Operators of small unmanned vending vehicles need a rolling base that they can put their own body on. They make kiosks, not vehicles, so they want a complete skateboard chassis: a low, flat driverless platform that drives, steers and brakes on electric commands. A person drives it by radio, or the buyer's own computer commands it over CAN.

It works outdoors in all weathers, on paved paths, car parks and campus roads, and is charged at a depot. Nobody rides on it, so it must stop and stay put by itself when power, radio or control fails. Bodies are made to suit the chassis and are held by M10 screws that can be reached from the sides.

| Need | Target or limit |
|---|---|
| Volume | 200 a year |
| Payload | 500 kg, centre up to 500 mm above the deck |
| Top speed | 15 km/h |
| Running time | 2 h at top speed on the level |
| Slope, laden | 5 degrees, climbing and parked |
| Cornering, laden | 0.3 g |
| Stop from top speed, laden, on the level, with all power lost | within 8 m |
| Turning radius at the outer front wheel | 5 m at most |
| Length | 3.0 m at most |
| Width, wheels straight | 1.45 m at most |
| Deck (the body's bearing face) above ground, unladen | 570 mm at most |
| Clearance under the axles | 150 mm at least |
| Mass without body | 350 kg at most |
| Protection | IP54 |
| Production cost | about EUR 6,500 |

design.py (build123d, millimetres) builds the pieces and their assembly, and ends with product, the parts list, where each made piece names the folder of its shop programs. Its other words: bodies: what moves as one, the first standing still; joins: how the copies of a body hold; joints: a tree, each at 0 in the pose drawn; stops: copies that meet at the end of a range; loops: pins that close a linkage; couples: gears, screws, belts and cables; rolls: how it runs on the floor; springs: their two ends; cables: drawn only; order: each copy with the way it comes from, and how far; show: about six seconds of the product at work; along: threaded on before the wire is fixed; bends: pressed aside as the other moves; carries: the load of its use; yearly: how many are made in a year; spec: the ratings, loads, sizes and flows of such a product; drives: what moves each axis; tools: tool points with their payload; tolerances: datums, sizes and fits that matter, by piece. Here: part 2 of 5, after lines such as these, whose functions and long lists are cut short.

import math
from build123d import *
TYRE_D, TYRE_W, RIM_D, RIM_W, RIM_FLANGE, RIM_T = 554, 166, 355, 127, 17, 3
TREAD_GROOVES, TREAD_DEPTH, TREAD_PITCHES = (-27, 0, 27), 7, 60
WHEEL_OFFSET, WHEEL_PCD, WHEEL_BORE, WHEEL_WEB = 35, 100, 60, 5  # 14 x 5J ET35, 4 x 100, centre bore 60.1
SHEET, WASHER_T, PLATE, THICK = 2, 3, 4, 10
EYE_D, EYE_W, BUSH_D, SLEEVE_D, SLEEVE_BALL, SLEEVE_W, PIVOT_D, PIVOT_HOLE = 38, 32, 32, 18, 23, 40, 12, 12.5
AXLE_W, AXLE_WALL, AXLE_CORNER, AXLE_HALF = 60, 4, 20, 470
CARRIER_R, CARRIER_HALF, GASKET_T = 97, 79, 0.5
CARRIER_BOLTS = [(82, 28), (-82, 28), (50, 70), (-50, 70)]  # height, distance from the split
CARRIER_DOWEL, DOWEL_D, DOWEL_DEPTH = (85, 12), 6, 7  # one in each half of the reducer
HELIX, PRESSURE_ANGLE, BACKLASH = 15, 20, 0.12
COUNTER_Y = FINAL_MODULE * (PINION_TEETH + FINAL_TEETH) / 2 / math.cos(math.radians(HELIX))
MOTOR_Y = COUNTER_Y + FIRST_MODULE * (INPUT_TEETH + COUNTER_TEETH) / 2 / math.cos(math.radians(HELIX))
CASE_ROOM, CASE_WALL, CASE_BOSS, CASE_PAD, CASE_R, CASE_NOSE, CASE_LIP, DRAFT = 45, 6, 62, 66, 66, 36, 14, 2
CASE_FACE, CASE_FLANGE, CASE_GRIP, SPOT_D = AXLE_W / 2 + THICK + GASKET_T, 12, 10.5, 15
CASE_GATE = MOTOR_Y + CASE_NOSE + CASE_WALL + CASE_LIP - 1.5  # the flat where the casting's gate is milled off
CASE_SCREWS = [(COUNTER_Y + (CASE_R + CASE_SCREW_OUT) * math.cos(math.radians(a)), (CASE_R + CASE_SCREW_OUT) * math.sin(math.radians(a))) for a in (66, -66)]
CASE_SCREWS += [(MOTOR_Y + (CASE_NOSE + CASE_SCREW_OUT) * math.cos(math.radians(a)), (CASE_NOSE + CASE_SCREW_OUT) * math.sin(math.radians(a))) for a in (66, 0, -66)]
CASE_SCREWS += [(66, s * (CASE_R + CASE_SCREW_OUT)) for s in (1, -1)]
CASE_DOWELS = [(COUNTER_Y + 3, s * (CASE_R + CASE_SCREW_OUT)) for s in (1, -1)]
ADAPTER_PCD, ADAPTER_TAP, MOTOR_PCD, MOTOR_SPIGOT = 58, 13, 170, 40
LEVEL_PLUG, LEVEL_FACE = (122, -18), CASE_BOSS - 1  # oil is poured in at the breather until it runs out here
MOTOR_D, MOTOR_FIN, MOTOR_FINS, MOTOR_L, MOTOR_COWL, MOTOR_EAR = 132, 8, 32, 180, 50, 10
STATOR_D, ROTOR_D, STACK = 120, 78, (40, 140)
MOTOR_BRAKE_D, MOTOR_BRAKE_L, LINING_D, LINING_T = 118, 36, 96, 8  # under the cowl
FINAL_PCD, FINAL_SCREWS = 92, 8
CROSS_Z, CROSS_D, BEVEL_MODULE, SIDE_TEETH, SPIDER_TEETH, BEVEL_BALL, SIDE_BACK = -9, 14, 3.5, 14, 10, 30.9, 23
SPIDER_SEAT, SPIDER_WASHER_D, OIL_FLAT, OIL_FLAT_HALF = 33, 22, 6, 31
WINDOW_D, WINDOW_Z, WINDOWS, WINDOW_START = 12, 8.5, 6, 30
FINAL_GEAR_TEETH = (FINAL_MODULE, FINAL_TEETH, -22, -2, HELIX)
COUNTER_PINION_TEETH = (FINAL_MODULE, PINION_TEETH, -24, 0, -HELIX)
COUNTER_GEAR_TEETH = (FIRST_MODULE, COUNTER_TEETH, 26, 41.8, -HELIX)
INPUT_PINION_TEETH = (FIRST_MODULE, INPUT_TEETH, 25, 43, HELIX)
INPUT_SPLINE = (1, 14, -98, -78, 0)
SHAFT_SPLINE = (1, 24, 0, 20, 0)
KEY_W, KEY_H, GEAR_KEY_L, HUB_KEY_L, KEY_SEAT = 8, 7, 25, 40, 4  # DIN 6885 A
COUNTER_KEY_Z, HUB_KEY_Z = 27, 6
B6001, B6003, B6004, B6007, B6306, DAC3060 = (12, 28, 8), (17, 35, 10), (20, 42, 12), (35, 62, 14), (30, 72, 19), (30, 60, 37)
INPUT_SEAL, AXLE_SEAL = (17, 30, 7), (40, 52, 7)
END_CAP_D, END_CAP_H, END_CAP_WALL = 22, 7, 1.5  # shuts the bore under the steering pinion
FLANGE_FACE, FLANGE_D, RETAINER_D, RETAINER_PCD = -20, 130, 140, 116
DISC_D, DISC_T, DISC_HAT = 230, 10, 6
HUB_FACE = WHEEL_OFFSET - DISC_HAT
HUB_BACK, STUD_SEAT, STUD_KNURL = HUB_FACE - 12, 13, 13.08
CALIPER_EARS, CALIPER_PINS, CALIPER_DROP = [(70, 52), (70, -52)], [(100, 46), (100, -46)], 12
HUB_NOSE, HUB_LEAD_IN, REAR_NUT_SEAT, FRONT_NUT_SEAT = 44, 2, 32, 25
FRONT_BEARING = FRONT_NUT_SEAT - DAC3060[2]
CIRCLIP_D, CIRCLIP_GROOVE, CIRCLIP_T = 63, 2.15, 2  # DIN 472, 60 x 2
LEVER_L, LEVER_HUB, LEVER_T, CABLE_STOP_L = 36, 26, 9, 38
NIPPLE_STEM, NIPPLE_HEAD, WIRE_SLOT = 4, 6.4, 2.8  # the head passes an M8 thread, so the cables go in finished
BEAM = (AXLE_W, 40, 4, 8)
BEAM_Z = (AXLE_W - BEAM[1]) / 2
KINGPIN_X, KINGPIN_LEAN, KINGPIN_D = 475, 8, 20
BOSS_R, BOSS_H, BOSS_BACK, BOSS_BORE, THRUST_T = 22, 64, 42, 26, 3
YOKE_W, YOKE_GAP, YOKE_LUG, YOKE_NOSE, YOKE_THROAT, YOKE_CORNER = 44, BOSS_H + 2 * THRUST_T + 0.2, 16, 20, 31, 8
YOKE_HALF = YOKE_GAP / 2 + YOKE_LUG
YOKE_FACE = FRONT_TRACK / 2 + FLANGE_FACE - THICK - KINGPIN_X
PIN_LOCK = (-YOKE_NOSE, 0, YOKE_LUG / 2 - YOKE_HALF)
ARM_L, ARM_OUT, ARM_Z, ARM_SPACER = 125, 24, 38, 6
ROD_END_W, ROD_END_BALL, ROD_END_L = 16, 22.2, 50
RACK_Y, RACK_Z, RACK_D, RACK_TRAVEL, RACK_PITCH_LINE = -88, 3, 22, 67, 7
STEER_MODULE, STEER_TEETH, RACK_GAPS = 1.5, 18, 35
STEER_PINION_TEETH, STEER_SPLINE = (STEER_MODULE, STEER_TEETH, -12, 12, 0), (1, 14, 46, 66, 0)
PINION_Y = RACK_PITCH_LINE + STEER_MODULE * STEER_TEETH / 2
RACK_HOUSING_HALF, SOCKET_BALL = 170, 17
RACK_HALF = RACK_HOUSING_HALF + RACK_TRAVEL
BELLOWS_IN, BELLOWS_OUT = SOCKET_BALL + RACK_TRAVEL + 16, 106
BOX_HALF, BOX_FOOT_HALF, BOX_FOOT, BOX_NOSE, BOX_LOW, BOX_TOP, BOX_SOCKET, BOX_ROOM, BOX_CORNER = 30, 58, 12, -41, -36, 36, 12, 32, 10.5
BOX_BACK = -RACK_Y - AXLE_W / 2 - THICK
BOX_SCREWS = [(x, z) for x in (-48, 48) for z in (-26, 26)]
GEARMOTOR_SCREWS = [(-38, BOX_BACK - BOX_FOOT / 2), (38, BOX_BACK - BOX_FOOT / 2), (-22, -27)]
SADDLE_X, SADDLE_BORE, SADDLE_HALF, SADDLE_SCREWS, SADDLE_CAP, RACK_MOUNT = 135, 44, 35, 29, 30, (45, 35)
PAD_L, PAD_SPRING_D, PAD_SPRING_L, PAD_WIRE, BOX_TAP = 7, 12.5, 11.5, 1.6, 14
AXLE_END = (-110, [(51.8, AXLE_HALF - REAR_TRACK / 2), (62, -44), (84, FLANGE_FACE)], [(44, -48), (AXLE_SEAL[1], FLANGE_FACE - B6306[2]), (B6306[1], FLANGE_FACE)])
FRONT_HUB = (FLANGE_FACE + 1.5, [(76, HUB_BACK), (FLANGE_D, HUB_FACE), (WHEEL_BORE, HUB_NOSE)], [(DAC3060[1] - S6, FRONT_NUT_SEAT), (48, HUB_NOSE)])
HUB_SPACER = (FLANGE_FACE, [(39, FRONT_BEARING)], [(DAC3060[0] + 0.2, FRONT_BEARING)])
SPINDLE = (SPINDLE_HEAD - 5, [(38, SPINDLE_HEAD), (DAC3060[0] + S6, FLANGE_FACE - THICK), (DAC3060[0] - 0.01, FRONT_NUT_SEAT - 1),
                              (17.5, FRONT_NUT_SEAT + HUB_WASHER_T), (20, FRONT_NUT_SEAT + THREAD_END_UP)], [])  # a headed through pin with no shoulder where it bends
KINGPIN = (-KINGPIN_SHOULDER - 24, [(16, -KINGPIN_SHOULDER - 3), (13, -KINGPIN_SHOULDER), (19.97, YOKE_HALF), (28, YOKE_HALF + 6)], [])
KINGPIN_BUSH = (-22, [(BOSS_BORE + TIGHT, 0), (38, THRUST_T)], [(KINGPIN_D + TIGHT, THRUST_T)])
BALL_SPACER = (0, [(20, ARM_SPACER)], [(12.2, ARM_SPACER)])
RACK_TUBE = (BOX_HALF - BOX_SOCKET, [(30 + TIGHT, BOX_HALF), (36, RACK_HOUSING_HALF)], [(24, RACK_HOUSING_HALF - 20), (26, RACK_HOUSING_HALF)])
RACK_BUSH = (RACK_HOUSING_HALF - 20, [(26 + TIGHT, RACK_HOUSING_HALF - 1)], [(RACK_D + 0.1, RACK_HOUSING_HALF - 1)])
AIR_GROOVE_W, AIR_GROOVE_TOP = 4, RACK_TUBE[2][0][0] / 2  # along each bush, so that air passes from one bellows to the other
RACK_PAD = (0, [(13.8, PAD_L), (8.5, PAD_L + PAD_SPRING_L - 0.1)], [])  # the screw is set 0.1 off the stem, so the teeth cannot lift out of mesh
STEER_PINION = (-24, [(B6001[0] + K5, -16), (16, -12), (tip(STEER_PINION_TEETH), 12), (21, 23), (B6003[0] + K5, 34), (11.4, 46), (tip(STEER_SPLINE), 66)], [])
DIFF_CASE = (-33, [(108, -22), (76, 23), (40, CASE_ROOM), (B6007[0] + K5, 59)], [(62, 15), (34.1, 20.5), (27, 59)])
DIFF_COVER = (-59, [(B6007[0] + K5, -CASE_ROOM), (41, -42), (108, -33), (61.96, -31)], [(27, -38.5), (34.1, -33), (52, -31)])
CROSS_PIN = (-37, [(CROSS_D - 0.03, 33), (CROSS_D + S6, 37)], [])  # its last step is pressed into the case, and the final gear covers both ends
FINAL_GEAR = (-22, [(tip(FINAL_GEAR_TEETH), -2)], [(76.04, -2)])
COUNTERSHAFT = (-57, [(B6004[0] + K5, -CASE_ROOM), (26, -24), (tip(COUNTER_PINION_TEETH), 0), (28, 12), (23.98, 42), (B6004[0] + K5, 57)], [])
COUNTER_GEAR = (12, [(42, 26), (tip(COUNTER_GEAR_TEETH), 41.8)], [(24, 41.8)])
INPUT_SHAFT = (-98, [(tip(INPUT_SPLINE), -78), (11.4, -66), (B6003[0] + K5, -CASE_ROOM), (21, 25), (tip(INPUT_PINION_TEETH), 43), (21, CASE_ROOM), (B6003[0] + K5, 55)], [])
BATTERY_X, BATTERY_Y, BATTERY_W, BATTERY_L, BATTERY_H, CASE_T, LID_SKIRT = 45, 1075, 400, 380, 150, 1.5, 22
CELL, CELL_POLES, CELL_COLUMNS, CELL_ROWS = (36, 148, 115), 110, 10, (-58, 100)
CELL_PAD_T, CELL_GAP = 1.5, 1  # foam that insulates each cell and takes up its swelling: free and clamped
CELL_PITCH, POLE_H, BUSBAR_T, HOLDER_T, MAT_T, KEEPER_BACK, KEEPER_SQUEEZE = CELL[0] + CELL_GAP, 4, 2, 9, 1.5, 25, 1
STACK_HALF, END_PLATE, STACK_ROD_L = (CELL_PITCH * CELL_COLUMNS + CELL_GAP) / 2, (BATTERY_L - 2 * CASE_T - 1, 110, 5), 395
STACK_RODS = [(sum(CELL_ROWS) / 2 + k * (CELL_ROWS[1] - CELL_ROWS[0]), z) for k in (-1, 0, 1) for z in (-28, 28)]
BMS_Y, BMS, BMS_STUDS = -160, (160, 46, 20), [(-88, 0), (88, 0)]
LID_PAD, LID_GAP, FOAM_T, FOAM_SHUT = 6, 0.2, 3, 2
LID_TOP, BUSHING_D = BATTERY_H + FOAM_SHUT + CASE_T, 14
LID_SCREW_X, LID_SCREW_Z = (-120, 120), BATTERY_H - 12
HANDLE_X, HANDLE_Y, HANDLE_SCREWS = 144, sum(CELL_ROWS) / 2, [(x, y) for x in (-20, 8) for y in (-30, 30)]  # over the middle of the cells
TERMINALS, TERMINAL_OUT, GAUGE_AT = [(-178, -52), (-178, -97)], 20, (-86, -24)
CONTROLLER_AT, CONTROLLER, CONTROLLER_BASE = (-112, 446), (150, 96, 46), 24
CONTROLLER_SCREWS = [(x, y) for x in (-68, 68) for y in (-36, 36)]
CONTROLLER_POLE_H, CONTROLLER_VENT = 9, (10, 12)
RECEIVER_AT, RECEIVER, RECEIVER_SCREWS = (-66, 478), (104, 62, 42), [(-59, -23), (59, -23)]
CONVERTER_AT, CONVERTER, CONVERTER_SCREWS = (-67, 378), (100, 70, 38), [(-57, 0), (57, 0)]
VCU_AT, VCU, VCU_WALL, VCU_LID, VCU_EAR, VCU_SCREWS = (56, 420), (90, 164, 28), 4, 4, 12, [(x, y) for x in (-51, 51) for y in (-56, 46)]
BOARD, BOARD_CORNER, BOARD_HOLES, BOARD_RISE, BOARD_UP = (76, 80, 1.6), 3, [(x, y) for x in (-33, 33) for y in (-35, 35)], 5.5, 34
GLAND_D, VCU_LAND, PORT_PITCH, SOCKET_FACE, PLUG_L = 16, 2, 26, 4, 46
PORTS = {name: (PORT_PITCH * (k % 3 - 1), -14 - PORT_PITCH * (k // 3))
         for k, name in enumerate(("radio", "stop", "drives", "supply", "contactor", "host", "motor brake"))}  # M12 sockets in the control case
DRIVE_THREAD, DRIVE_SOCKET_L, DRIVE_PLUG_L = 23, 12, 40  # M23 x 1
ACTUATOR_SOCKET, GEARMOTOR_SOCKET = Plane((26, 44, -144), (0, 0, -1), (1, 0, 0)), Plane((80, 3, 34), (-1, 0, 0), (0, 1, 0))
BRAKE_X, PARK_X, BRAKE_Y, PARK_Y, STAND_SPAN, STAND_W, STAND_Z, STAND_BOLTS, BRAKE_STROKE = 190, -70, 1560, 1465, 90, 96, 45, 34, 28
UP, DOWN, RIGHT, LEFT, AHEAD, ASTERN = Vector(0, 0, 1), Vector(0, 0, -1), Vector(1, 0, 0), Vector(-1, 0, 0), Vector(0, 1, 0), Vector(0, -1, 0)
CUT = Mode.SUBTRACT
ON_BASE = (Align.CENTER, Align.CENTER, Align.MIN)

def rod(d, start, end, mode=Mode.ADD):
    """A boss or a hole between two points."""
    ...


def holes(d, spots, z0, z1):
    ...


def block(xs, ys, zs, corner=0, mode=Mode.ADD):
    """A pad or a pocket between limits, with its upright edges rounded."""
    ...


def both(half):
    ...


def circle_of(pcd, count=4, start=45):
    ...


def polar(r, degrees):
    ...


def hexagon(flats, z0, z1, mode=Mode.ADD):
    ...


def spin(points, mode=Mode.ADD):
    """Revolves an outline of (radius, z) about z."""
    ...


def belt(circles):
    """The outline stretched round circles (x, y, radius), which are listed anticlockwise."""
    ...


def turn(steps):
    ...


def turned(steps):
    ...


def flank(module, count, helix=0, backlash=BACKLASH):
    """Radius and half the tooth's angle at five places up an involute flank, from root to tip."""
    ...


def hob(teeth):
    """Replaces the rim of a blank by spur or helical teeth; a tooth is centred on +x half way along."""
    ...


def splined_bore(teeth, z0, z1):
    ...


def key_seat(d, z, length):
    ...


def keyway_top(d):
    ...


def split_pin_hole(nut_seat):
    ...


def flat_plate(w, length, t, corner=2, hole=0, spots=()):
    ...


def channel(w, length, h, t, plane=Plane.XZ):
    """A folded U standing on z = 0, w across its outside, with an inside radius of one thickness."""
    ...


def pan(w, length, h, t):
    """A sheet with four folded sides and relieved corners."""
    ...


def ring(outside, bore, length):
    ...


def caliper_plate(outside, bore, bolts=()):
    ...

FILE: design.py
# ======== Reducer and differential

def case_outline(out):
    return belt([(0, 0, CASE_R + out), (COUNTER_Y, -1, CASE_R + out - 1), (MOTOR_Y, 0, CASE_NOSE + out), (COUNTER_Y, 1, CASE_R + out - 1)])


def case_spine():
    return belt([(0, 0, 38), (CASE_FACE + 5, -1, 37), (MOTOR_Y, 0, 25), (CASE_FACE + 5, 1, 37)])


def case_room():
    with BuildPart() as room:
        extrude(case_outline(0), CASE_ROOM, taper=DRAFT)
        fillet(room.edges().group_by(Axis.Z)[-1], 3)
    return room.part


def case_form(motor_side, stock=0):
    """The outside of a reducer half as cast, with stock on the faces that are machined."""
    with BuildPart() as form:
        extrude(case_outline(CASE_WALL), CASE_ROOM + CASE_WALL, taper=DRAFT)
        fillet(form.edges().group_by(Axis.Z)[-1], 5)
        extrude(case_outline(CASE_WALL + CASE_LIP), THICK + 1, taper=DRAFT)
        fillet(form.faces().filter_by(Plane.XY).sort_by(Axis.Z)[1].inner_wires()[0].edges(), 3)
        split(bisect_by=Plane.YZ.offset(CASE_FACE + 1))
        with BuildPart():
            with BuildSketch(Plane.XZ):
                lean = CARRIER_HALF * math.tan(math.radians(1.2))
                Polygon((CASE_FACE - stock - lean * bool(stock), 0), (CASE_FACE + CASE_FLANGE + 0.5 + lean, 0),
                        (CASE_FACE + CASE_FLANGE + 0.5, CARRIER_HALF), (CASE_FACE - stock, CARRIER_HALF), align=None)
            extrude(amount=CARRIER_R + 5, both=True)
            rod(2 * CARRIER_R + 3, (0, 0, -2), (COUNTER_Y, 0, -2), Mode.INTERSECT)
        extrude(Pos(0, 0, CASE_ROOM) * case_spine(), CASE_BOSS - CASE_ROOM, taper=DRAFT)
        if motor_side:
            with Locations((MOTOR_Y, 0, CASE_ROOM)):
                Cone(38, 37, CASE_PAD + stock - CASE_ROOM, align=ON_BASE)
    return form.part


CASE_SEATS = [(0, B6007), (COUNTER_Y, B6004), (MOTOR_Y, B6003)]
SEAT_PLAY, SEAT_LEDGE = 0.1, 4


def reducer_half(motor_side):
    with BuildPart() as half:
        add(case_form(motor_side))
        add(case_room(), mode=CUT)
        split(bisect_by=Plane.YZ.offset(CASE_GATE), keep=Keep.BOTTOM)
        for x, (_, outside, width) in CASE_SEATS:
            holes(outside, [(x, 0)], 0, CASE_ROOM + width + SEAT_PLAY)
            holes(outside - 2 * SEAT_LEDGE, [(x, 0)], 0, CASE_ROOM + width + (0.6 if x else THICK))
        for y, z in CARRIER_BOLTS:
            rod(9, (CASE_FACE, y, z), (COUNTER_Y, y, z), CUT)
            rod(SPOT_D, (CASE_FACE + CASE_GRIP, y, z), (COUNTER_Y, y, z), CUT)
        rod(DOWEL_D, (CASE_FACE, *CARRIER_DOWEL), (CASE_FACE + DOWEL_DEPTH, *CARRIER_DOWEL), CUT)
        holes(DOWEL_D, CASE_DOWELS, 0, 2 * THICK)
        holes(6 if motor_side else 6.6, CASE_SCREWS, 0, 2 * THICK)
        if motor_side:
            holes(22, [(MOTOR_Y, 0)], 0, CASE_PAD)
            holes(INPUT_SEAL[1], [(MOTOR_Y, 0)], CASE_PAD - 2 - INPUT_SEAL[2], CASE_PAD)
            holes(MOTOR_SPIGOT, [(MOTOR_Y, 0)], CASE_PAD - 2, CASE_PAD)
            for d, depth in ((8, ADAPTER_TAP), (6.8, ADAPTER_TAP + 3)):
                holes(d, [(MOTOR_Y + x, y) for x, y in circle_of(ADAPTER_PCD)], CASE_PAD - depth, CASE_PAD)
        else:
            holes(12, CASE_SCREWS, THICK, 2 * THICK)
            holes(10, [LEVEL_PLUG], 0, CASE_BOSS)  # M10 x 1
            holes(SPOT_D, [LEVEL_PLUG], LEVEL_FACE, CASE_BOSS)
    return half.part


def make_left_reducer_case():
    return reducer_half(True)


def make_right_reducer_case():
    return reducer_half(False)


def motor_flange(t):
    Cylinder(MOTOR_D / 2 + 2, t, align=ON_BASE)
    for ear in circle_of(MOTOR_PCD):
        extrude(belt([(0, 0, 40), (*ear, 12)]), t)


def make_motor_adapter():
    with BuildPart() as adapter:
        motor_flange(THICK)
        holes(MOTOR_SPIGOT + 0.4, [(0, 0)], 0, THICK)
        holes(8, circle_of(MOTOR_PCD), 0, THICK)
        with Locations(*[(x, y, THICK) for x, y in circle_of(ADAPTER_PCD)]):
            CounterSinkHole(4.5, 9, counter_sink_angle=90)
    return adapter.part


def make_differential_case():
    with BuildPart() as case:
        turn(DIFF_CASE)
        holes(8.5, circle_of(FINAL_PCD, FINAL_SCREWS), DIFF_CASE[0], FINAL_GEAR[0])
        with BuildSketch(Plane.XZ):  # the spiders' spherical seat
            with Locations((0, CROSS_Z)):
                Circle(SPIDER_SEAT)
                Rectangle(2 * SPIDER_SEAT, SPIDER_WASHER_D + 2, align=(Align.MIN, Align.CENTER), mode=Mode.INTERSECT)
        revolve(axis=Axis.Z, mode=CUT)
        rod(CROSS_D, (-CASE_R, 0, CROSS_Z), (CASE_R, 0, CROSS_Z), CUT)
        for x, y in circle_of(2 * CASE_R, WINDOWS, WINDOW_START):  # oil windows
            rod(WINDOW_D, (0, 0, WINDOW_Z), (x, y, WINDOW_Z), CUT)
    return case.part


def make_differential_cover():
    with BuildPart() as cover:
        turn(DIFF_COVER)
        holes(8, circle_of(FINAL_PCD, FINAL_SCREWS), -CASE_ROOM, DIFF_CASE[0])
    return cover.part


def make_cross_pin():
    with BuildPart() as pin:
        turn(CROSS_PIN)
        block((OIL_FLAT, CROSS_D), both(CROSS_D), both(OIL_FLAT_HALF), mode=CUT)  # leads oil into the spiders' bores
    return pin.part


def make_final_gear():
    with BuildPart() as gear:
        turn(FINAL_GEAR)
        holes(8.5, circle_of(FINAL_PCD, FINAL_SCREWS), *FINAL_GEAR_TEETH[2:4])
        hob(FINAL_GEAR_TEETH)
    return gear.part


def make_countershaft():
    with BuildPart() as shaft:
        turn(COUNTERSHAFT)
        key_seat(COUNTER_GEAR[2][0][0], COUNTER_KEY_Z, GEAR_KEY_L)
        hob(COUNTER_PINION_TEETH)
    return shaft.part


def make_counter_gear():
    with BuildPart() as gear:
        turn(COUNTER_GEAR)
        block((0, keyway_top(COUNTER_GEAR[2][0][0])), both(KEY_W / 2), (0, CASE_ROOM), mode=CUT)
        hob(COUNTER_GEAR_TEETH)
    return gear.part


def make_gear_spacer():
    return ring(26.8, 20.3, WASHER_T)


def make_input_shaft():
    with BuildPart() as shaft:
        turn(INPUT_SHAFT)
        hob(INPUT_SPLINE)
        hob(INPUT_PINION_TEETH)
    return shaft.part


def bevel_teeth(count, mate, nose, back):
    """A straight bevel gear about z with its apex at the origin and a spherical heel."""
    cone, reach = math.degrees(math.atan2(count, mate)), BEVEL_MODULE * math.hypot(count, mate) / 2
    face_angle = cone + math.degrees(math.atan(0.8 * BEVEL_MODULE / reach))
    toe, heel = polar(0.64 * reach, 90 - face_angle), polar(2 * reach, 90 - face_angle)
    spin([(0, nose), (toe[0] - 3, nose), toe, heel, (heel[0], 2 * reach), (0, 2 * reach)])
    Sphere(BEVEL_BALL, mode=Mode.INTERSECT)
    split(bisect_by=Plane.XY.offset(back), keep=Keep.BOTTOM)
    virtual = count / math.cos(math.radians(cone))
    side = [polar(r, 180 / virtual - half) for r, half in flank(BEVEL_MODULE, virtual, backlash=0.25)]
    gap = [Vector(max(x - BEVEL_MODULE * virtual / 2, -1.05 * BEVEL_MODULE), y, reach) for x, y in side + [(x, -y) for x, y in side[::-1]]]
    gap = [p for k, p in enumerate(gap) if (p - gap[k - 1]).length > 0.2]
    cutter = Solid.make_loft([Wire.make_polygon([p * k for p in gap]) for k in (0.45, 1.1)], ruled=True).rotate(Axis.Y, cone)
    add([cutter.rotate(Axis.Z, 360 * k / count) for k in range(count)], mode=CUT)


def make_side_gear():
    with BuildPart() as gear:
        bevel_teeth(SIDE_TEETH, SPIDER_TEETH, 10, SIDE_BACK)
        rod(34, (0, 0, SIDE_BACK), (0, 0, SIDE_BACK + 6))
        splined_bore(SHAFT_SPLINE, 0, 2 * SIDE_BACK)
    return gear.part


def make_spider_gear():
    with BuildPart() as gear:
        bevel_teeth(SPIDER_TEETH, SIDE_TEETH, 17, BEVEL_BALL - 0.5)
        holes(CROSS_D + 0.04, [(0, 0)], 0, BEVEL_BALL)
    return gear.part


def make_thrust_washer():
    return ring(44, 34.3, 1)


def make_spider_washer():
    with BuildPart() as washer:
        with BuildSketch(Plane.XZ):
            Circle(SPIDER_SEAT - 0.03)
            Circle(BEVEL_BALL + 0.04, mode=CUT)
            with Locations((CROSS_D / 2 + 0.1, 0)):
                Rectangle((SPIDER_WASHER_D - CROSS_D) / 2 - 0.1, SPIDER_SEAT, align=Align.MIN, mode=Mode.INTERSECT)
        revolve(axis=Axis.Z)
    return washer.part


def parallel_key(length):
    with BuildPart() as key:
        with BuildSketch(Plane.YZ):
            SlotOverall(length, KEY_W, rotation=90)
        extrude(amount=KEY_H)
    return key.part


def make_gear_key():
    return parallel_key(GEAR_KEY_L)


def make_hub_key():
    return parallel_key(HUB_KEY_L)


def make_bearing(sizes, outer):
    bore, outside, width = sizes
    race = bore + 0.32 * (outside - bore)
    skin, r = (outside / 2, race / 2 + 0.02) if outer else (bore / 2, race / 2)
    with BuildPart() as piece:
        spin([(skin, 0), (r, 0), (r, 0.35 * width), (r + 0.08 * width, width / 2), (r, 0.65 * width), (r, width), (skin, width)])
    return piece.part


def make_seal(sizes):
    bore, outside, width = sizes
    with BuildPart() as seal:
        spin([(bore / 2 + 1, 0), (outside / 2, 0), (outside / 2, width), (outside / 2 - 1.5, width), (outside / 2 - 1.5, 1.5),
              (bore / 2 + 2, 1.5), (bore / 2 + 2, width - 1), (bore / 2, width - 1), (bore / 2, width - 3)])
    return seal.part


def make_breather():
    with BuildPart() as breather:
        spin([(1.5, -8), (5, -8), (5, 5), (3.5, 5), (3.5, 10), (6.5, 10), (6.5, 17), (5, 19), (1.5, 19)])
        hexagon(14, 0, 5)
        holes(3, [(0, 0)], 0, 5)
    return breather.part


# ======== Traction motor; z runs from its flange to its tail

def make_motor_shell():
    with BuildPart() as shell:
        motor_flange(MOTOR_EAR)
        Cylinder(MOTOR_D / 2, MOTOR_L, align=ON_BASE)
        with BuildSketch(Plane.XY.offset(MOTOR_EAR)):
            with PolarLocations(MOTOR_D / 2, MOTOR_FINS):
                Rectangle(2 * MOTOR_FIN, 4)
        extrude(amount=MOTOR_L - MOTOR_EAR)
        rod(MOTOR_SPIGOT - 0.04, (0, 0, -THICK - 1.4), (0, 0, 0))
        holes(STATOR_D, [(0, 0)], 18, MOTOR_L - 16)
        holes(25.1, [(0, 0)], -2 * THICK, MOTOR_L)
        holes(9, circle_of(MOTOR_PCD), 0, MOTOR_EAR)
    return shell.part


def make_motor_stator():
    low, high = STACK
    with BuildPart() as stator:
        spin([(ROTOR_D / 2 + 0.6, low), (44, low), (44, low - 20), (56, low - 20), (56, low), (STATOR_D / 2, low),
              (STATOR_D / 2, high), (56, high), (56, high + 20), (44, high + 20), (44, high), (ROTOR_D / 2 + 0.6, high)])
    return stator.part


def make_motor_rotor():
    with BuildPart() as rotor:
        turn((0, [(25, 18.1), (32, STACK[0]), (ROTOR_D, STACK[1]), (32, MOTOR_L - 16.1), (25, MOTOR_L + 0.15), (LINING_D, MOTOR_L + LINING_T),
                  (25, MOTOR_L + MOTOR_BRAKE_L + 2), (44, MOTOR_L + MOTOR_BRAKE_L + 7)], []))
        splined_bore(INPUT_SPLINE, 0, 25)
    return rotor.part


def make_motor_brake():
    """Springs clamp the rotor's lined disc against the end shield, and the coil frees it; magnet, springs and armature in one."""
    with BuildPart() as brake:
        turn((MOTOR_L, [(MOTOR_BRAKE_D, MOTOR_L + MOTOR_BRAKE_L)], [(LINING_D + 2, MOTOR_L + LINING_T + 0.15), (34, MOTOR_L + MOTOR_BRAKE_L)]))
    return brake.part


def make_motor_cowl():
    with BuildPart() as cowl:
        rod(MOTOR_D + 8, (0, 0, MOTOR_L), (0, 0, MOTOR_L + MOTOR_COWL))
        fillet(cowl.edges().sort_by(Axis.Z)[-1], 14)
        holes(MOTOR_D - 12, [(0, 0)], MOTOR_L, MOTOR_L + MOTOR_COWL - 5)
    return cowl.part


def make_motor_terminal_box():
    with BuildPart() as box:
        block(both(36), both(18), (0, 20), 4)
        fillet(box.edges().group_by(Axis.Z)[-1], 2)
    return box.part


# ======== Wheels and brakes

def make_tyre():
    crown, seat, half, bead = TYRE_D / 2, RIM_D / 2, TYRE_W / 2, RIM_W / 2
    with BuildPart() as tyre:
        with BuildSketch(Plane.XZ):
            with BuildLine():
                for s in (1, -1):
                    Polyline((seat + 22, s * (bead - 7)), (seat, s * (bead - 13)), (seat, s * bead), (seat + RIM_FLANGE + 0.5, s * bead), (seat + RIM_FLANGE + 2, s * (half - 9)))
                    ThreePointArc((seat + RIM_FLANGE + 2, s * (half - 9)), (crown - 50, s * half), (crown - 20, s * (half - 9)))
                    ThreePointArc((crown - 20, s * (half - 9)), (crown - 10.5, s * (half - 17)), (crown - 5, s * (half - 29)))
                    ThreePointArc((seat + 22, s * (bead - 7)), (crown - 48, s * (half - 7)), (crown - 17, s * (half - 32)))
                ThreePointArc((crown - 5, half - 29), (crown, 0), (crown - 5, 29 - half))
                ThreePointArc((crown - 17, half - 32), (crown - 13, 0), (crown - 17, 32 - half))
            make_face()
            with Locations(*[(crown, z) for z in TREAD_GROOVES]):
                Rectangle(2 * TREAD_DEPTH, 8, mode=CUT)
            with Locations((crown, -36), (crown, 36)):
                Rectangle(9, 1.5, mode=CUT)
        revolve(axis=Axis.Z)
        slots = [Pos(crown - 7, s * 3, s * 58) * Rot(s * 8, -s * 22, 0) * Box(10, 4, 34, mode=Mode.PRIVATE) for s in (1, -1)]
        slots += [Pos(crown, s * 6, s * 13.5) * Rot(32, 0, 0) * Box(8, 1.4, 28, mode=Mode.PRIVATE) for s in (1, -1)]
        add([Rot(0, 0, 360 * k / TREAD_PITCHES) * slot for k in range(TREAD_PITCHES) for slot in slots], mode=CUT)
    return tyre.part


def make_rim():
    seat, bead, well = RIM_D / 2, RIM_W / 2, RIM_D / 2 - 19
    lip = [(seat - RIM_T, bead + RIM_T), (seat + RIM_FLANGE - RIM_T, bead + RIM_T), (seat + RIM_FLANGE - RIM_T, bead + 12), (seat + RIM_FLANGE, bead + 12), (seat + RIM_FLANGE, bead), (seat, bead)]
    barrel = [(seat, 42), (well, 34), (well, 0), (seat - 5, -12), (seat - 5, -36), (seat, -42)]
    web = [(WHEEL_BORE / 2 + 0.05, WHEEL_OFFSET), (72, WHEEL_OFFSET), (88, WHEEL_OFFSET + 16), (104, WHEEL_OFFSET + 16), (146, 32), (well - 1, 18)]
    with BuildPart() as rim:
        spin(lip + barrel + [(r, -z) for r, z in lip[::-1]] + [(r - RIM_T, z + math.copysign(1, z - 10)) for r, z in barrel[::-1]])
        spin(web + [(r, z + WHEEL_WEB) for r, z in web[::-1]])
        holes(28, circle_of(250, 12), 20, 70)
        rod(9, (well + 6, 0, 38), (well - 10, 0, 68))  # valve
        with Locations(*[(x, y, WHEEL_OFFSET + WHEEL_WEB) for x, y in circle_of(WHEEL_PCD)]):
            CounterSinkHole(7.5, 9.5, WHEEL_WEB, counter_sink_angle=60)
    return rim.part


def make_wheel_stud():
    with BuildPart() as stud:
        spin([(0, -4), (9, -4), (9, 0), (STUD_KNURL / 2, 0), (STUD_KNURL / 2, 11), (6, 12), (6, 40), (0, 40)])
    return stud.part


def make_wheel_nut():
    with BuildPart() as nut:
        spin([(0, -3), (9.5 - 3 * math.tan(math.radians(30)), -3), (9.5, 0), (9.5, 1), (0, 1)])
        hexagon(19.2, 1, 14)
        holes(12, [(0, 0)], -3, 14)
    return nut.part


def make_brake_disc():
    hat = FLANGE_D / 2 + 1.5
    with BuildPart() as disc:
        spin([(WHEEL_BORE / 2 + 0.1, HUB_FACE), (hat, HUB_FACE), (hat, -DISC_T / 2), (DISC_D / 2, -DISC_T / 2), (DISC_D / 2, DISC_T / 2),
              (hat + DISC_HAT, DISC_T / 2), (hat + DISC_HAT, WHEEL_OFFSET), (WHEEL_BORE / 2 + 0.1, WHEEL_OFFSET)])
        holes(13.5, circle_of(WHEEL_PCD), HUB_FACE, WHEEL_OFFSET)
    return disc.part


EAR_Z = FLANGE_FACE - 2 * THICK


def make_caliper():
    """x runs out from the axle."""
    with BuildPart() as caliper:
        block((82, 134), both(34), (-26, 21), 12)
        fillet(caliper.edges().group_by(Axis.Z)[-1], 5)
        rod(44, (100, 0, -56), (100, 0, -20))
        for ear, pin in zip(CALIPER_EARS, CALIPER_PINS):
            extrude(Pos(0, 0, EAR_Z) * belt([(*ear, 11), (*pin, 10)]), THICK)
            extrude(Pos(0, 0, EAR_Z - 6) * belt([(100, 0, 18), (*pin, 8)]), 12)
            rod(18, (*pin, -56), (*pin, -10))
        rod(8, (116, 0, -42), (134, 0, -42))  # hose union
        for y in both(14):
            rod(7, (112, y, -48), (130, 1.6 * y, -48))  # bleed screw and its blanked twin
        holes(DISC_D + 6, [(0, 0)], -DISC_T / 2 - 0.5, DISC_T / 2 + 0.5)
        holes(10.5, CALIPER_EARS, EAR_Z, EAR_Z + THICK)
    return caliper.part


def make_caliper_boot():
    with BuildPart() as boot:
        spin([(0, 0), *[(6.5 + 2 * (k % 2), 2.5 * k) for k in range(9)], (5, 20), (5, 25), (0, 25)])
    return boot.part


def make_parking_lever():
    """The wire slips through the slot in its tip, and the nipple seats in the eye."""
    wire = LEVER_HUB + LEVER_T / 2
    with BuildPart() as lever:
        spin([(0, 0), *[(15 - 2 * (k % 2), LEVER_HUB * k / 10) for k in range(11)], (0, LEVER_HUB)])  # the spindle in its return spring
        extrude(Pos(0, 0, LEVER_HUB) * belt([(0, 0, 13), (LEVER_L - 10, 0, 5)]), 5)
        block((LEVER_L - 12, LEVER_L + 7), both(6), (LEVER_HUB, LEVER_HUB + LEVER_T), 2)
        hexagon(13, LEVER_HUB + 5, LEVER_HUB + 12)
        rod(NIPPLE_STEM, (LEVER_L, -6, wire), (LEVER_L, 6, wire), CUT)
        block((LEVER_L, 2 * LEVER_L), both(6), (wire - WIRE_SLOT / 2, wire + WIRE_SLOT / 2), mode=CUT)
    return lever.part


WIRE_DROP = polar(CALIPER_PINS[0][0], CALIPER_DROP)[1] + LEVER_L
CABLE_STOP_HOLE = (AXLE_END[1][1][0] / 2 + CABLE_STOP_L / 2 - WIRE_DROP, 0)


def make_cable_stop():
    return flat_plate(CABLE_STOP_L, 17, THICK, 2, 8.5, [CABLE_STOP_HOLE])


def make_brake_tee():
    with BuildPart() as tee:
        block(both(9), (-8, 20), (0, 12), 3)
        rod(11, (-20, 13, 6), (20, 13, 6))
        rod(11, (0, 13, 6), (0, 30, 6))
        holes(6.6, [(0, 0)], 0, 12)
    return tee.part


# ======== Front axle and steering

BOSS_HEEL = (2 - BOSS_BACK, AXLE_W / 2)
BOSS_FLANK = Vector(polar(1, math.degrees(math.atan2(*BOSS_HEEL[::-1]) - math.acos((BOSS_R - 2) / math.hypot(*BOSS_HEEL)))))  # square to its flat side
NIPPLE_SEAT = BOSS_FLANK * BOSS_R + UP.cross(BOSS_FLANK) * 5


def make_kingpin_boss():
    x, y = BOSS_HEEL
    with BuildPart() as boss:
        extrude(belt([(0, 0, BOSS_R), (x, y, 2), (x, -y, 2)]), BOSS_H / 2, both=True)
        Cylinder(BOSS_BORE / 2, BOSS_H, mode=CUT)
        rod(6, NIPPLE_SEAT, NIPPLE_SEAT - BOSS_FLANK * BOSS_R, CUT)
    return boss.part


def make_grease_nipple():
    with BuildPart() as nipple:
        spin([(0, -5.5), (2.4, -5.5), (3, -4.9), (3, 3), (2.45, 4.4), (2.45, 5.8), (3.25, 6.8), (3.25, 7.9), (1.6, 10.5), (1, 10.5), (1, 10), (0, 10)])
        with BuildSketch():
            RegularPolygon(3.5, 6, major_radius=False, rotation=30)
        extrude(amount=3)
        with Locations((0, 0, 9.6)):
            Sphere(0.9)  # the ball that closes it
        holes(2.5, [(0, 0)], -5.5, 3)
    return nipple.part


def make_kingpin_bush():
    return turned(KINGPIN_BUSH)


def make_kingpin():
    return turned(KINGPIN)


def make_knuckle():
    """x runs out along the spindle from the kingpin's middle."""
    with BuildSketch() as throat:  # its floor is square to the spindle, whose head seats on it
        Rectangle(4 * YOKE_THROAT, YOKE_GAP, rotation=KINGPIN_LEAN)
        Rectangle(2 * YOKE_THROAT, 2 * YOKE_GAP, mode=Mode.INTERSECT)
        fillet(throat.vertices().group_by(Axis.X)[-1], YOKE_CORNER)
    with BuildPart() as knuckle:
        with BuildSketch(Plane.XZ):
            with Locations(Rot(0, 0, KINGPIN_LEAN) * Pos(-YOKE_NOSE, 0)):
                Rectangle(2 * YOKE_FACE, 2 * YOKE_HALF, align=(Align.MIN, Align.CENTER))
            add(throat.sketch, mode=CUT)
        extrude(amount=YOKE_W / 2, both=True)
        split(bisect_by=Plane.YZ.offset(YOKE_FACE), keep=Keep.BOTTOM)
        Cylinder(KINGPIN_D / 2, 3 * YOKE_HALF, rotation=(0, -KINGPIN_LEAN, 0), mode=CUT)
        rod(DAC3060[0], (0, 0, 0), (YOKE_FACE, 0, 0), CUT)
        rod(8, *[Vector(x, 0, PIN_LOCK[2]).rotate(Axis.Y, -KINGPIN_LEAN) for x in (-YOKE_NOSE, 0)], CUT)
    return knuckle.part


def make_knuckle_plate():
    return caliper_plate(72, DAC3060[0] + 0.5)


def make_spindle():
    with BuildPart() as spindle:
        turn(SPINDLE)
        split_pin_hole(FRONT_NUT_SEAT)
    return spindle.part


def make_steering_arm():
    with BuildPart() as arm:
        extrude(belt([(-10, YOKE_W / 2 + 2, 2), (40, YOKE_W / 2 + 2, 2), (ARM_OUT, ARM_L, 16)]), THICK)
        holes(PIVOT_HOLE, [(ARM_OUT, ARM_L)], 0, THICK)
    return arm.part


def make_front_hub():
    with BuildPart() as hub:
        turn(FRONT_HUB)
        holes(CIRCLIP_D, [(0, 0)], FRONT_BEARING - CIRCLIP_GROOVE, FRONT_BEARING)
        holes(STUD_SEAT, circle_of(WHEEL_PCD), HUB_BACK, HUB_FACE)
    return hub.part


def make_hub_spacer():
    return turned(HUB_SPACER)

def make_circlip():
    eyes = [(25.5, y) for y in both(7)]
    with BuildPart() as clip:
        Cylinder(CIRCLIP_D / 2, CIRCLIP_T, align=ON_BASE)
        holes(CIRCLIP_D - 8, [(1.4, 0)], 0, CIRCLIP_T)
        with Locations(*eyes):
            Cylinder(4, CIRCLIP_T, align=ON_BASE)
        block((0, CIRCLIP_D), both(3.5), (0, CIRCLIP_T), mode=CUT)
        holes(2.5, eyes, 0, CIRCLIP_T)
    return clip.part


def make_ball_spacer():
    return turned(BALL_SPACER)


def make_rack_plate():
    return flat_plate(2 * BOX_FOOT_HALF + 8, -2 * BOX_LOW, THICK, 5, 8, BOX_SCREWS)


def make_rack_saddle():
    """x runs from the rack's axis toward the beam."""
    reach, middle, foot = -RACK_Y - AXLE_W / 2, BEAM_Z - RACK_Z, BEAM[1] / 2 - 4
    with BuildPart() as saddle:
        with BuildSketch():
            Polygon((0, -SADDLE_HALF), (22, -SADDLE_HALF), (reach, middle - foot), (reach, middle + foot), (22, SADDLE_HALF), (0, SADDLE_HALF), align=None)
            Circle(SADDLE_BORE / 2, mode=CUT)
        extrude(amount=THICK)
        for y in both(SADDLE_SCREWS):
            for d, depth in ((5, BOX_TAP), (4.2, BOX_TAP + 3)):
                rod(d, (0, y, THICK / 2), (depth, y, THICK / 2), CUT)
    return saddle.part


def make_saddle_cap():
    with BuildPart() as cap:
        block((-SADDLE_CAP, 0), both(SADDLE_HALF), (0, THICK), 1)
        holes(SADDLE_BORE, [(0, 0)], 0, THICK)
        for y in both(SADDLE_SCREWS):
            rod(5.5, (-SADDLE_CAP, y, THICK / 2), (0, y, THICK / 2), CUT)
    return cap.part


def make_rack_mount():
    return ring(*RACK_MOUNT, THICK)


PINION_BORES = [(B6003[1], 23), (BOX_ROOM, -16), (B6001[1], -24), (END_CAP_D, BOX_LOW)]  # diameter, floor


def make_pinion_housing():
    """The rack runs along x through the origin."""
    with BuildPart() as housing:
        block(both(BOX_HALF), (BOX_NOSE, BOX_BACK), (BOX_LOW, BOX_TOP), 3)
        block(both(BOX_FOOT_HALF), (BOX_BACK - BOX_FOOT, BOX_BACK), (BOX_LOW, BOX_TOP), 2)
        fillet([e for e in housing.edges().filter_by(Axis.Z) if math.dist((abs(e.center().X), e.center().Y), (BOX_HALF, BOX_BACK - BOX_FOOT)) < 0.1], BOX_CORNER)
        for d, floor in PINION_BORES:
            holes(d, [(0, PINION_Y)], floor, BOX_TOP)
        rod(RACK_D + 1, (-BOX_HALF, 0, 0), (BOX_HALF, 0, 0), CUT)
        for s in (1, -1):
            rod(30, (s * (BOX_HALF - BOX_SOCKET - 0.5), 0, 0), (s * BOX_HALF, 0, 0), CUT)
        rod(14, (0, BOX_NOSE, 0), (0, 0, 0), CUT)
        rod(16, (0, BOX_NOSE, 0), (0, BOX_NOSE + BOX_TAP, 0), CUT)
        for x, z in BOX_SCREWS:
            rod(9, (x, 0, z), (x, BOX_BACK, z), CUT)
        holes(5, GEARMOTOR_SCREWS, BOX_TOP - BOX_TAP - 3, BOX_TOP)
        holes(6, GEARMOTOR_SCREWS, BOX_TOP - BOX_TAP, BOX_TOP)
    return housing.part


def make_sealing_cap():
    with BuildPart() as cap:
        turn((-END_CAP_H, [(END_CAP_D, 0)], []))
        holes(END_CAP_D - 2 * END_CAP_WALL, [(0, 0)], -END_CAP_H, -END_CAP_WALL)
    return cap.part


def make_rack_tube():
    return turned(RACK_TUBE)


def make_rack_bush():
    with BuildPart() as bush:
        turn(RACK_BUSH)
        block((0, AIR_GROOVE_TOP), both(AIR_GROOVE_W / 2), (RACK_BUSH[0], RACK_HOUSING_HALF), mode=CUT)
    return bush.part


def make_rack_pad():
    return turned(RACK_PAD)


def make_pad_spring():
    return ring(PAD_SPRING_D, PAD_SPRING_D - 2 * PAD_WIRE, PAD_SPRING_L)


RACK_FLAT_HALF, RACK_TAP = math.pi * STEER_MODULE * RACK_GAPS / 2 + 2, 18


def make_rack():
    pitch, slope = math.pi * STEER_MODULE, math.tan(math.radians(PRESSURE_ANGLE))
    gap = [(s * (pitch / 4 + BACKLASH / 2 + h * slope), RACK_PITCH_LINE + h) for s, h in ((-1, -1.25 * STEER_MODULE), (1, -1.25 * STEER_MODULE), (1, STEER_MODULE), (-1, STEER_MODULE))]
    with BuildPart() as rack:
        rod(RACK_D, (-RACK_HALF, 0, 0), (RACK_HALF, 0, 0))
        chamfer(rack.edges().filter_by(GeomType.CIRCLE), 0.5)
        block(both(RACK_FLAT_HALF), (RACK_PITCH_LINE + STEER_MODULE, RACK_D), both(RACK_D), mode=CUT)
        with BuildSketch():
            with GridLocations(pitch, 0, RACK_GAPS, 1):
                Polygon(*gap, align=None)
        extrude(amount=RACK_D, both=True, mode=CUT)
        for s in (1, -1):
            rod(12, (s * RACK_HALF, 0, 0), (s * (RACK_HALF - RACK_TAP), 0, 0), CUT)
            rod(10.2, (s * RACK_HALF, 0, 0), (s * (RACK_HALF - RACK_TAP - 5), 0, 0), CUT)
    return rack.part


def make_steering_pinion():
    with BuildPart() as pinion:
        turn(STEER_PINION)
        hob(STEER_PINION_TEETH)
        hob(STEER_SPLINE)
    return pinion.part


def drive_socket(seat):
    with Locations(seat):
        Cylinder(DRIVE_THREAD / 2, 2 * DRIVE_SOCKET_L)
        with Locations((0, 8, DRIVE_SOCKET_L)):
            Box(2.4, 2.4, 11, mode=CUT)  # keyway


def make_steering_gearmotor():
    """Stands on the pinion housing, with its hollow output about z."""
    with BuildPart() as unit:
        Cylinder(32, 52, align=ON_BASE)
        fillet(unit.edges().sort_by(Axis.Z)[-1], 5)
        rod(40, (0, 0, 52), (0, 0, 66))  # angle encoder
        rod(B6003[1] - 0.05, (0, 0, -2.9), (0, 0, 0))
        for x, y in GEARMOTOR_SCREWS:
            extrude(belt([(0, 0, 20), (x, y - PINION_Y, 6.5)]), 8)
        rod(32, (-8, -28, 34), (40, -28, 34))
        rod(62, (26, -28, 34), (106, -28, 34))
        drive_socket(GEARMOTOR_SOCKET)
        holes(6.6, [(x, y - PINION_Y) for x, y in GEARMOTOR_SCREWS], 0, 8)
        holes(26.1, [(0, 0)], -3, 44)
        holes(50, [(0, 0)], 23.9, 40.1)
    return unit.part


def make_steering_worm_wheel():
    with BuildPart() as wheel:
        turn((8, [(26, 24), (48, 40), (26, 43)], []))
        splined_bore(STEER_SPLINE, 8, 32)
    return wheel.part


def make_tie_rod_socket():
    """z runs out from the rack's end."""
    with BuildPart() as socket:
        turn((-14, [(12, 0), (30, SOCKET_BALL + 5)], []))
        with Locations((0, 0, SOCKET_BALL)):
            Sphere(11.03, mode=CUT)
    return socket.part


def kingpin_frame(side):
    """In the front axle's own frame: x out square to the kingpin, z up the kingpin."""
    return Pos(side * KINGPIN_X, 0, 0) * Rot(0, 0, 90 - 90 * side) * Rot(0, -KINGPIN_LEAN, 0)


def arm_ball(side):
    return kingpin_frame(side) * Pos(ARM_OUT, -side * ARM_L, ARM_Z - ARM_SPACER - ROD_END_W / 2)


TIE_ROD_RUN = arm_ball(1).position - Vector(RACK_HALF + SOCKET_BALL, RACK_Y, RACK_Z)
TIE_ROD_L, TIE_ROD_LEAN = TIE_ROD_RUN.length, TIE_ROD_RUN.get_angle(RIGHT)


def make_tie_rod():
    with BuildPart() as tie:
        Sphere(11, rotation=(0, 90, 0))
        rod(12, (0, 0, 0), (TIE_ROD_L - ROD_END_L + 18, 0, 0))
    return tie.part


def make_rod_end():
    """The shank points along -x."""
    with BuildPart() as eye:
        Cylinder(15, 12)
        fillet(eye.edges().filter_by(GeomType.CIRCLE), 1.8)
        rod(17.5, (-ROD_END_L, 0, 0), (-13, 0, 0))
        with BuildSketch(Plane.YZ.offset(-ROD_END_L)):
            RegularPolygon(9.5, 6, major_radius=False)
        extrude(amount=6.5)
        rod(12, (-ROD_END_L, 0, 0), (22 - ROD_END_L, 0, 0), CUT)
        Sphere(ROD_END_BALL / 2 + 0.03, mode=CUT)
    return eye.part


def make_rod_end_ball():
    with BuildPart() as ball:
        Sphere(ROD_END_BALL / 2)
        Box(2 * ROD_END_BALL, 2 * ROD_END_BALL, ROD_END_W, mode=Mode.INTERSECT)
        Cylinder(PIVOT_D / 2, ROD_END_W, mode=CUT)
    return ball.part


def make_rack_bellows():
    """About the ball of the tie rod, which runs along z; the other half leans toward the rack's housing."""
    over_rod = [*[(23 + 4 * (k % 2), 19 + 7 * k) for k in range(11)], (6, BELLOWS_OUT - 8), (6, BELLOWS_OUT)]
    over_rack = [*[(23 + 4 * (k % 2), 19 + 7 * k) for k in range(9)], (19, BELLOWS_IN - 18), (17.6, BELLOWS_IN - 14), (17.6, BELLOWS_IN)]
    with BuildPart() as bellows:
        for wall, mode in ((1.5, Mode.ADD), (0, CUT)):
            Sphere(27 + wall, mode=mode)
            for folds, lean in ((over_rod, 0), (over_rack, 180 + TIE_ROD_LEAN)):
                with BuildPart(mode=Mode.PRIVATE) as half:
                    spin([(0, 5), (23 + wall, 5), *[(r + wall, z) for r, z in folds], (0, folds[-1][1])])
                    if wall:
                        r, z = folds[-1]
                        rod(2 * (r + wall + 0.7), (0, 0, z - 7), (0, 0, z - 1))  # the cuff's ear clamp, in one with the rubber
                add(half.part, rotation=(0, lean, 0), mode=mode)
    return bellows.part


# ======== Brake and parking actuators; z runs from the stand's leg toward the other leg

def make_actuator_case():
    with BuildPart() as case:
        block(both(STAND_BOLTS + 10), both(24), (-12, 0), 8)
        block(both(22), both(22), (-130, -12), 6)
        block(both(26), (-24, 76), (-158, -130), 20)
        rod(48, (0, 50, -130), (0, 50, -40))
        drive_socket(ACTUATOR_SOCKET)
        rod(30, (0, 0, 0), (0, 0, PLATE))
        holes(18.1, [(0, 0)], -20, PLATE)
        holes(26, [(0, 0)], -28 - BRAKE_STROKE, -20)
        holes(9, [(x, 0) for x in both(STAND_BOLTS)], -12, 0)
    return case.part


ACTUATOR_NOSE = 24


def make_actuator_rod():
    with BuildPart() as piece:
        rod(18, (0, 0, -28 - BRAKE_STROKE), (0, 0, ACTUATOR_NOSE))
        rod(25.9, (0, 0, -28 - BRAKE_STROKE), (0, 0, -20 - BRAKE_STROKE))
        holes(8, [(0, 0)], ACTUATOR_NOSE - 20, ACTUATOR_NOSE)
    return piece.part


def make_master_cylinder():
    with BuildPart() as cylinder:
        block(both(STAND_BOLTS + 10), both(20), (0, 12), 14)
        rod(34, (0, 0, 0), (0, 0, 125))
        rod(30, (0, 0, -PLATE), (0, 0, 0))
        for z in (45, 100):
            rod(16, (0, 0, z), (0, 26, z))
            rod(14, (0, 0, z), (26, 0, z))  # M10 x 1 outlets
        holes(19.1, [(0, 0)], -PLATE, 60 + BRAKE_STROKE)
        holes(9, [(x, 0) for x in both(STAND_BOLTS)], 0, 12)
    return cylinder.part


def make_master_piston():
    with BuildPart() as piston:
        rod(19, (0, 0, 0), (0, 0, 60))
        rod(12, (0, 0, ACTUATOR_NOSE - STAND_SPAN), (0, 0, 0))
        rod(8, (0, 0, ACTUATOR_NOSE - STAND_SPAN - 14), (0, 0, 0))
    return piston.part


def make_brake_reservoir():
    with BuildPart() as tank:
        block(both(26), (26, 68), (28, 118))
        fillet(tank.edges(), 8)
        rod(36, (0, 60, 73), (0, 80, 73))
    return tank.part


def make_cable_adjuster():
    with BuildPart() as adjuster:
        rod(8, (0, 0, -16), (0, 0, 12))
        hexagon(10, 12, 20)
        holes(3, [(0, 0)], -16, 20)
        holes(6.2, [(0, 0)], 14, 20)
    return adjuster.part


def make_cable_yoke():
    with BuildPart() as yoke:
        block(both(STAND_BOLTS + 8), both(12), (0, THICK), 4)
        holes(8.5, [(0, 0)], 0, THICK)
        holes(NIPPLE_STEM, [(x, 0) for x in both(STAND_BOLTS)], 0, THICK)
        for x in both(STAND_BOLTS):
            block((x - WIRE_SLOT / 2, x + WIRE_SLOT / 2), (0, 12), (0, THICK), mode=CUT)
    return yoke.part


def make_cable_nipple():
    return turned((-6, [(NIPPLE_STEM - 0.2, 0), (NIPPLE_HEAD, 8)], []))


# ======== Battery

def make_battery_case():
    with BuildPart() as case:
        channel(BATTERY_L, BATTERY_W - 2 * CASE_T, BATTERY_H, CASE_T, Plane.YZ)
    return case.part


def make_battery_end():
    with BuildPart() as end:
        block(both(BATTERY_L / 2), (0, BATTERY_H), (0, CASE_T))
        fillet(end.edges().filter_by(Axis.Z).group_by(Axis.Y)[0], 2 * CASE_T)
    return end.part


def make_lid_pad():
    return flat_plate(24, 16, LID_PAD, 2, 4, [(0, 0)])


def frame_gasket(w, length, corner, width):
    with BuildPart() as gasket:
        block(both(w / 2), both(length / 2), (0, FOAM_T), corner)
        block(both(w / 2 - width), both(length / 2 - width), (0, FOAM_T), 2, CUT)
    return gasket.part


def make_lid_gasket():
    return frame_gasket(BATTERY_W + 8, BATTERY_L + 8, 6, 10)


def make_weld_stud():
    with BuildPart() as stud:
        Cylinder(2, 8, align=ON_BASE)
        Cylinder(2.75, 0.7, align=ON_BASE)
    return stud.part


def make_battery_lid():
    """Lies on its back, turned over about x."""
    grow = 2 * (LID_PAD + LID_GAP + CASE_T)
    with BuildPart() as lid:
        pan(BATTERY_W + grow, BATTERY_L + grow, LID_SKIRT, CASE_T)
        for x in LID_SCREW_X:
            rod(4.3, (x, -BATTERY_L, LID_TOP - LID_SCREW_Z), (x, BATTERY_L, LID_TOP - LID_SCREW_Z), CUT)
        holes(BUSHING_D, [(x, -y) for x, y in (*TERMINALS, GAUGE_AT)], 0, CASE_T)
    return lid.part


def make_battery_foot():
    with BuildPart() as foot:
        channel(120, 40, 30, SHEET, Plane.YZ.shift_origin((0, 60, 0)))
        split(bisect_by=Plane.XZ.offset(-28))
        holes(7, [(0, 18)], 0, SHEET)
    return foot.part


def make_cell():
    with BuildPart() as cell:
        block(both(CELL[0] / 2), both(CELL[1] / 2), (0, CELL[2]), 3)
        for y in both(CELL_POLES / 2):
            rod(16, (0, y, CELL[2]), (0, y, CELL[2] + POLE_H))
            holes(6, [(0, y)], CELL[2] + POLE_H - 10, CELL[2] + POLE_H)
    return cell.part


ROW_LINK = CELL_ROWS[1] - CELL_ROWS[0] - CELL_POLES


def make_busbar():
    return flat_plate(CELL_PITCH + 18, 18, BUSBAR_T, 4, 7, [(x, 0) for x in both(CELL_PITCH / 2)])


def make_row_busbar():
    return flat_plate(18, ROW_LINK + 18, BUSBAR_T, 4, 7, [(0, y) for y in both(ROW_LINK / 2)])


def make_cable_lug():
    with BuildPart() as lug:
        block((-20, 7), both(7), (0, BUSBAR_T), 3)
        rod(9, (-26, 0, 4.5), (-12, 0, 4.5))
        holes(6.4, [(0, 0)], 0, BUSBAR_T)
    return lug.part


def make_cell_pad():
    return flat_plate(CELL[1] - 2, CELL[2] - 1, CELL_PAD_T)


def make_end_plate():
    return flat_plate(*END_PLATE, 4, 5.5, STACK_RODS)


def make_stack_rod():
    with BuildPart() as piece:
        Cylinder(2.5, STACK_ROD_L)
        Cylinder(3.2, 2 * STACK_HALF - 6)  # insulating sleeve
    return piece.part


def make_cell_holder():
    """Squeezed between an end plate and the end of the case."""
    return flat_plate(100, 80, HOLDER_T, 6)


def make_cell_mat():
    return flat_plate(2 * (STACK_HALF + END_PLATE[2]), CELL_ROWS[1] - CELL_ROWS[0] + CELL[1], MAT_T)


def make_cell_keeper():
    return flat_plate(CELL_PITCH * (CELL_COLUMNS - 2) + 20, 20, LID_TOP - 2 * CASE_T - MAT_T - CELL[2] + KEEPER_SQUEEZE, 0)


def make_battery_manager():
    with BuildPart() as manager:
        block(both(BMS[0] / 2), both(BMS[1] / 2), (0, BMS[2]), 3)
        block(both(BMS_STUDS[1][0] + 7), both(12), (0, 2), 3)
        holes(4.5, BMS_STUDS, 0, 2)
        holes(6, BMS_STUDS, 0, 0.8)
    return manager.part


def make_battery_terminal():
    with BuildPart() as post:
        spin([(0, -12), (BUSHING_D / 2, -12), (BUSHING_D / 2, 0), (12, 0), (12, 6), (9, 16), (0, 16)])
        block((-TERMINAL_OUT, 0), both(11.5), (0, 16), 2)  # side outlet, which keeps the leads below the deck
    return post.part


def make_battery_gauge():
    with BuildPart() as gauge:
        block(both(26), both(30), (0, 26), 3)
        fillet(gauge.edges().group_by(Axis.Z)[-1], 2)
        rod(BUSHING_D, (0, 0, -12), (0, 0, 0))
    return gauge.part


def make_battery_handle():
    """A chest handle, folded flat toward +x."""
    with BuildPart() as handle:
        block((-27, 15), both(40), (0, 2), 5)
        rod(12, (-7, -22, 7), (-7, 22, 7))
        with BuildLine():
            bail = FilletPolyline((-7, 0, 7), (-7, 48, 7), (34, 48, 7), (34, -48, 7), (-7, -48, 7), (-7, -1, 7), radius=10)
        with BuildSketch(Plane((-7, 0, 7), z_dir=(0, 1, 0))):
            Circle(4)
        sweep(path=bail)
        holes(4.5, HANDLE_SCREWS, 0, 2)
        holes(6, HANDLE_SCREWS, 0, 0.8)
    return handle.part


# ======== Electrics

def make_controller_base():
    w, length, _ = CONTROLLER
    with BuildPart() as base:
        block(both(w / 2), both(length / 2), (0, 6), 5)
        block(both(w / 2 - 14), both(length / 2 - 2), (6, CONTROLLER_BASE), 3)
        for k in range(-5, 6):
            block((10 * k - 2.5, 10 * k + 2.5), both(length), (6, CONTROLLER_BASE - 4), mode=CUT)
        holes(5.5, CONTROLLER_SCREWS, 0, 6)
    return base.part


def make_controller_cover():
    w, length, h = CONTROLLER
    with BuildPart() as cover:
        block(both(w / 2), both(length / 2), (CONTROLLER_BASE, h), 8)
        chamfer(cover.edges().group_by(Axis.Z)[-1], 4)
        holes(17, CONTROLLER_SCREWS, CONTROLLER_BASE, h)
        for x in (-28, 17):
            block((x - 1.5, x + 1.5), (-40, 0), (h, h + 6))
    return cover.part


def make_controller_pole():
    return ring(16, 6, CONTROLLER_POLE_H)


def make_controller_vent():
    return turned((0, [(11, 3), (17, 8)], []))


def flanged_box(size, screws, corner):
    w, h, depth = size
    block(both(w / 2), both(h / 2), (0, depth), corner)
    block(both(screws[1][0] + 6), both(h / 2 - 2), (0, 4), 5)
    holes(4.5, screws, 0, 4)


def make_receiver():
    w, h, depth = RECEIVER
    with BuildPart() as receiver:
        flanged_box(RECEIVER, RECEIVER_SCREWS, 6)
        for y in both(12):
            rod(11, (w / 2, y, depth - 6), (w / 2 + 26, y, depth - 6))
            rod(8, (w / 2, y, depth - 6), (w / 2 + 98, y, depth - 6))  # aerial
        for x in (-28, 8):
            rod(15, (x, -h / 2, 20), (x, -h / 2 - 12, 20))
        block((-26, 20), both(19), (depth - 0.6, depth), 2, CUT)
    return receiver.part


def make_converter():
    with BuildPart() as converter:
        flanged_box(CONVERTER, CONVERTER_SCREWS, 3)
        for k in range(-4, 5):
            block((11 * k - 3, 11 * k + 3), both(CONVERTER[1]), (CONVERTER[2] - 9, CONVERTER[2]), mode=CUT)
    return converter.part


def make_control_case():
    """Open toward the panel."""
    w, h, depth = VCU
    with BuildPart() as case:
        block(both(w / 2), both(h / 2), (0, depth), 8)
        block(both(w / 2 + VCU_EAR), both(h / 2), (0, VCU_WALL), 8)
        block(both(w / 2 - VCU_WALL), both(h / 2 - VCU_WALL), (0, depth - VCU_LID), 5.5, CUT)
        block(both(w / 2 - VCU_LAND), both(h / 2 - VCU_LAND), (0, FOAM_SHUT), 6, CUT)
        holes(4.5, VCU_SCREWS, 0, VCU_WALL)
        holes(GLAND_D, PORTS.values(), depth - VCU_LID, depth)  # M16 x 1.5
    return case.part


def make_case_gasket():
    return frame_gasket(VCU[0] - 2 * VCU_LAND - 0.4, VCU[1] - 2 * VCU_LAND - 0.4, 6, 5)


def make_control_board():
    return flat_plate(*BOARD, BOARD_CORNER, 3.2, BOARD_HOLES)


def make_board_spacer():
    return ring(6, 3.2, BOARD_RISE)


def make_gland():
    with BuildPart() as gland:
        spin([(0, -7), (GLAND_D / 2, -7), (GLAND_D / 2, 0), (9, 0), (9, 19), (6.5, 23), (0, 23)])
        hexagon(19, 1, 5.5)
        hexagon(19, 9, 17)
        holes(5.1, [(0, 0)], -7, 23)
    return gland.part


def make_panel_socket():
    with BuildPart() as socket:
        turn((-15, [(GLAND_D, 0), (20, SOCKET_FACE)], []))
        holes(12, [(0, 0)], -5, SOCKET_FACE)
        rod(8.4, (0, 0, -5), (0, 0, SOCKET_FACE - 0.5))
        block(both(0.6), (3.4, 5), (-5, SOCKET_FACE), mode=CUT)  # keyway
    return socket.part


def make_cable_plug():
    with BuildPart() as plug:
        turn((-8.5, [(12, 0), (20, 6), (19, PLUG_L - 10), (17, PLUG_L)], []))
        holes(8.7, [(0, 0)], -8.5, 0)
        block(both(0.4), (3.6, 5), (-8, 0))  # key
    return plug.part


def make_socket_cap():
    with BuildPart() as cap:
        turn((-7, [(12, 0), (16, 8)], []))
        holes(8.7, [(0, 0)], -7, 0)
    return cap.part


def make_drive_plug():
    with BuildPart() as plug:
        turn((-9, [(28, 12), (26, DRIVE_PLUG_L)], []))
        holes(DRIVE_THREAD, [(0, 0)], -9, 0)
        block(both(1), (7, 9), (-5, 0))  # key
    return plug.part
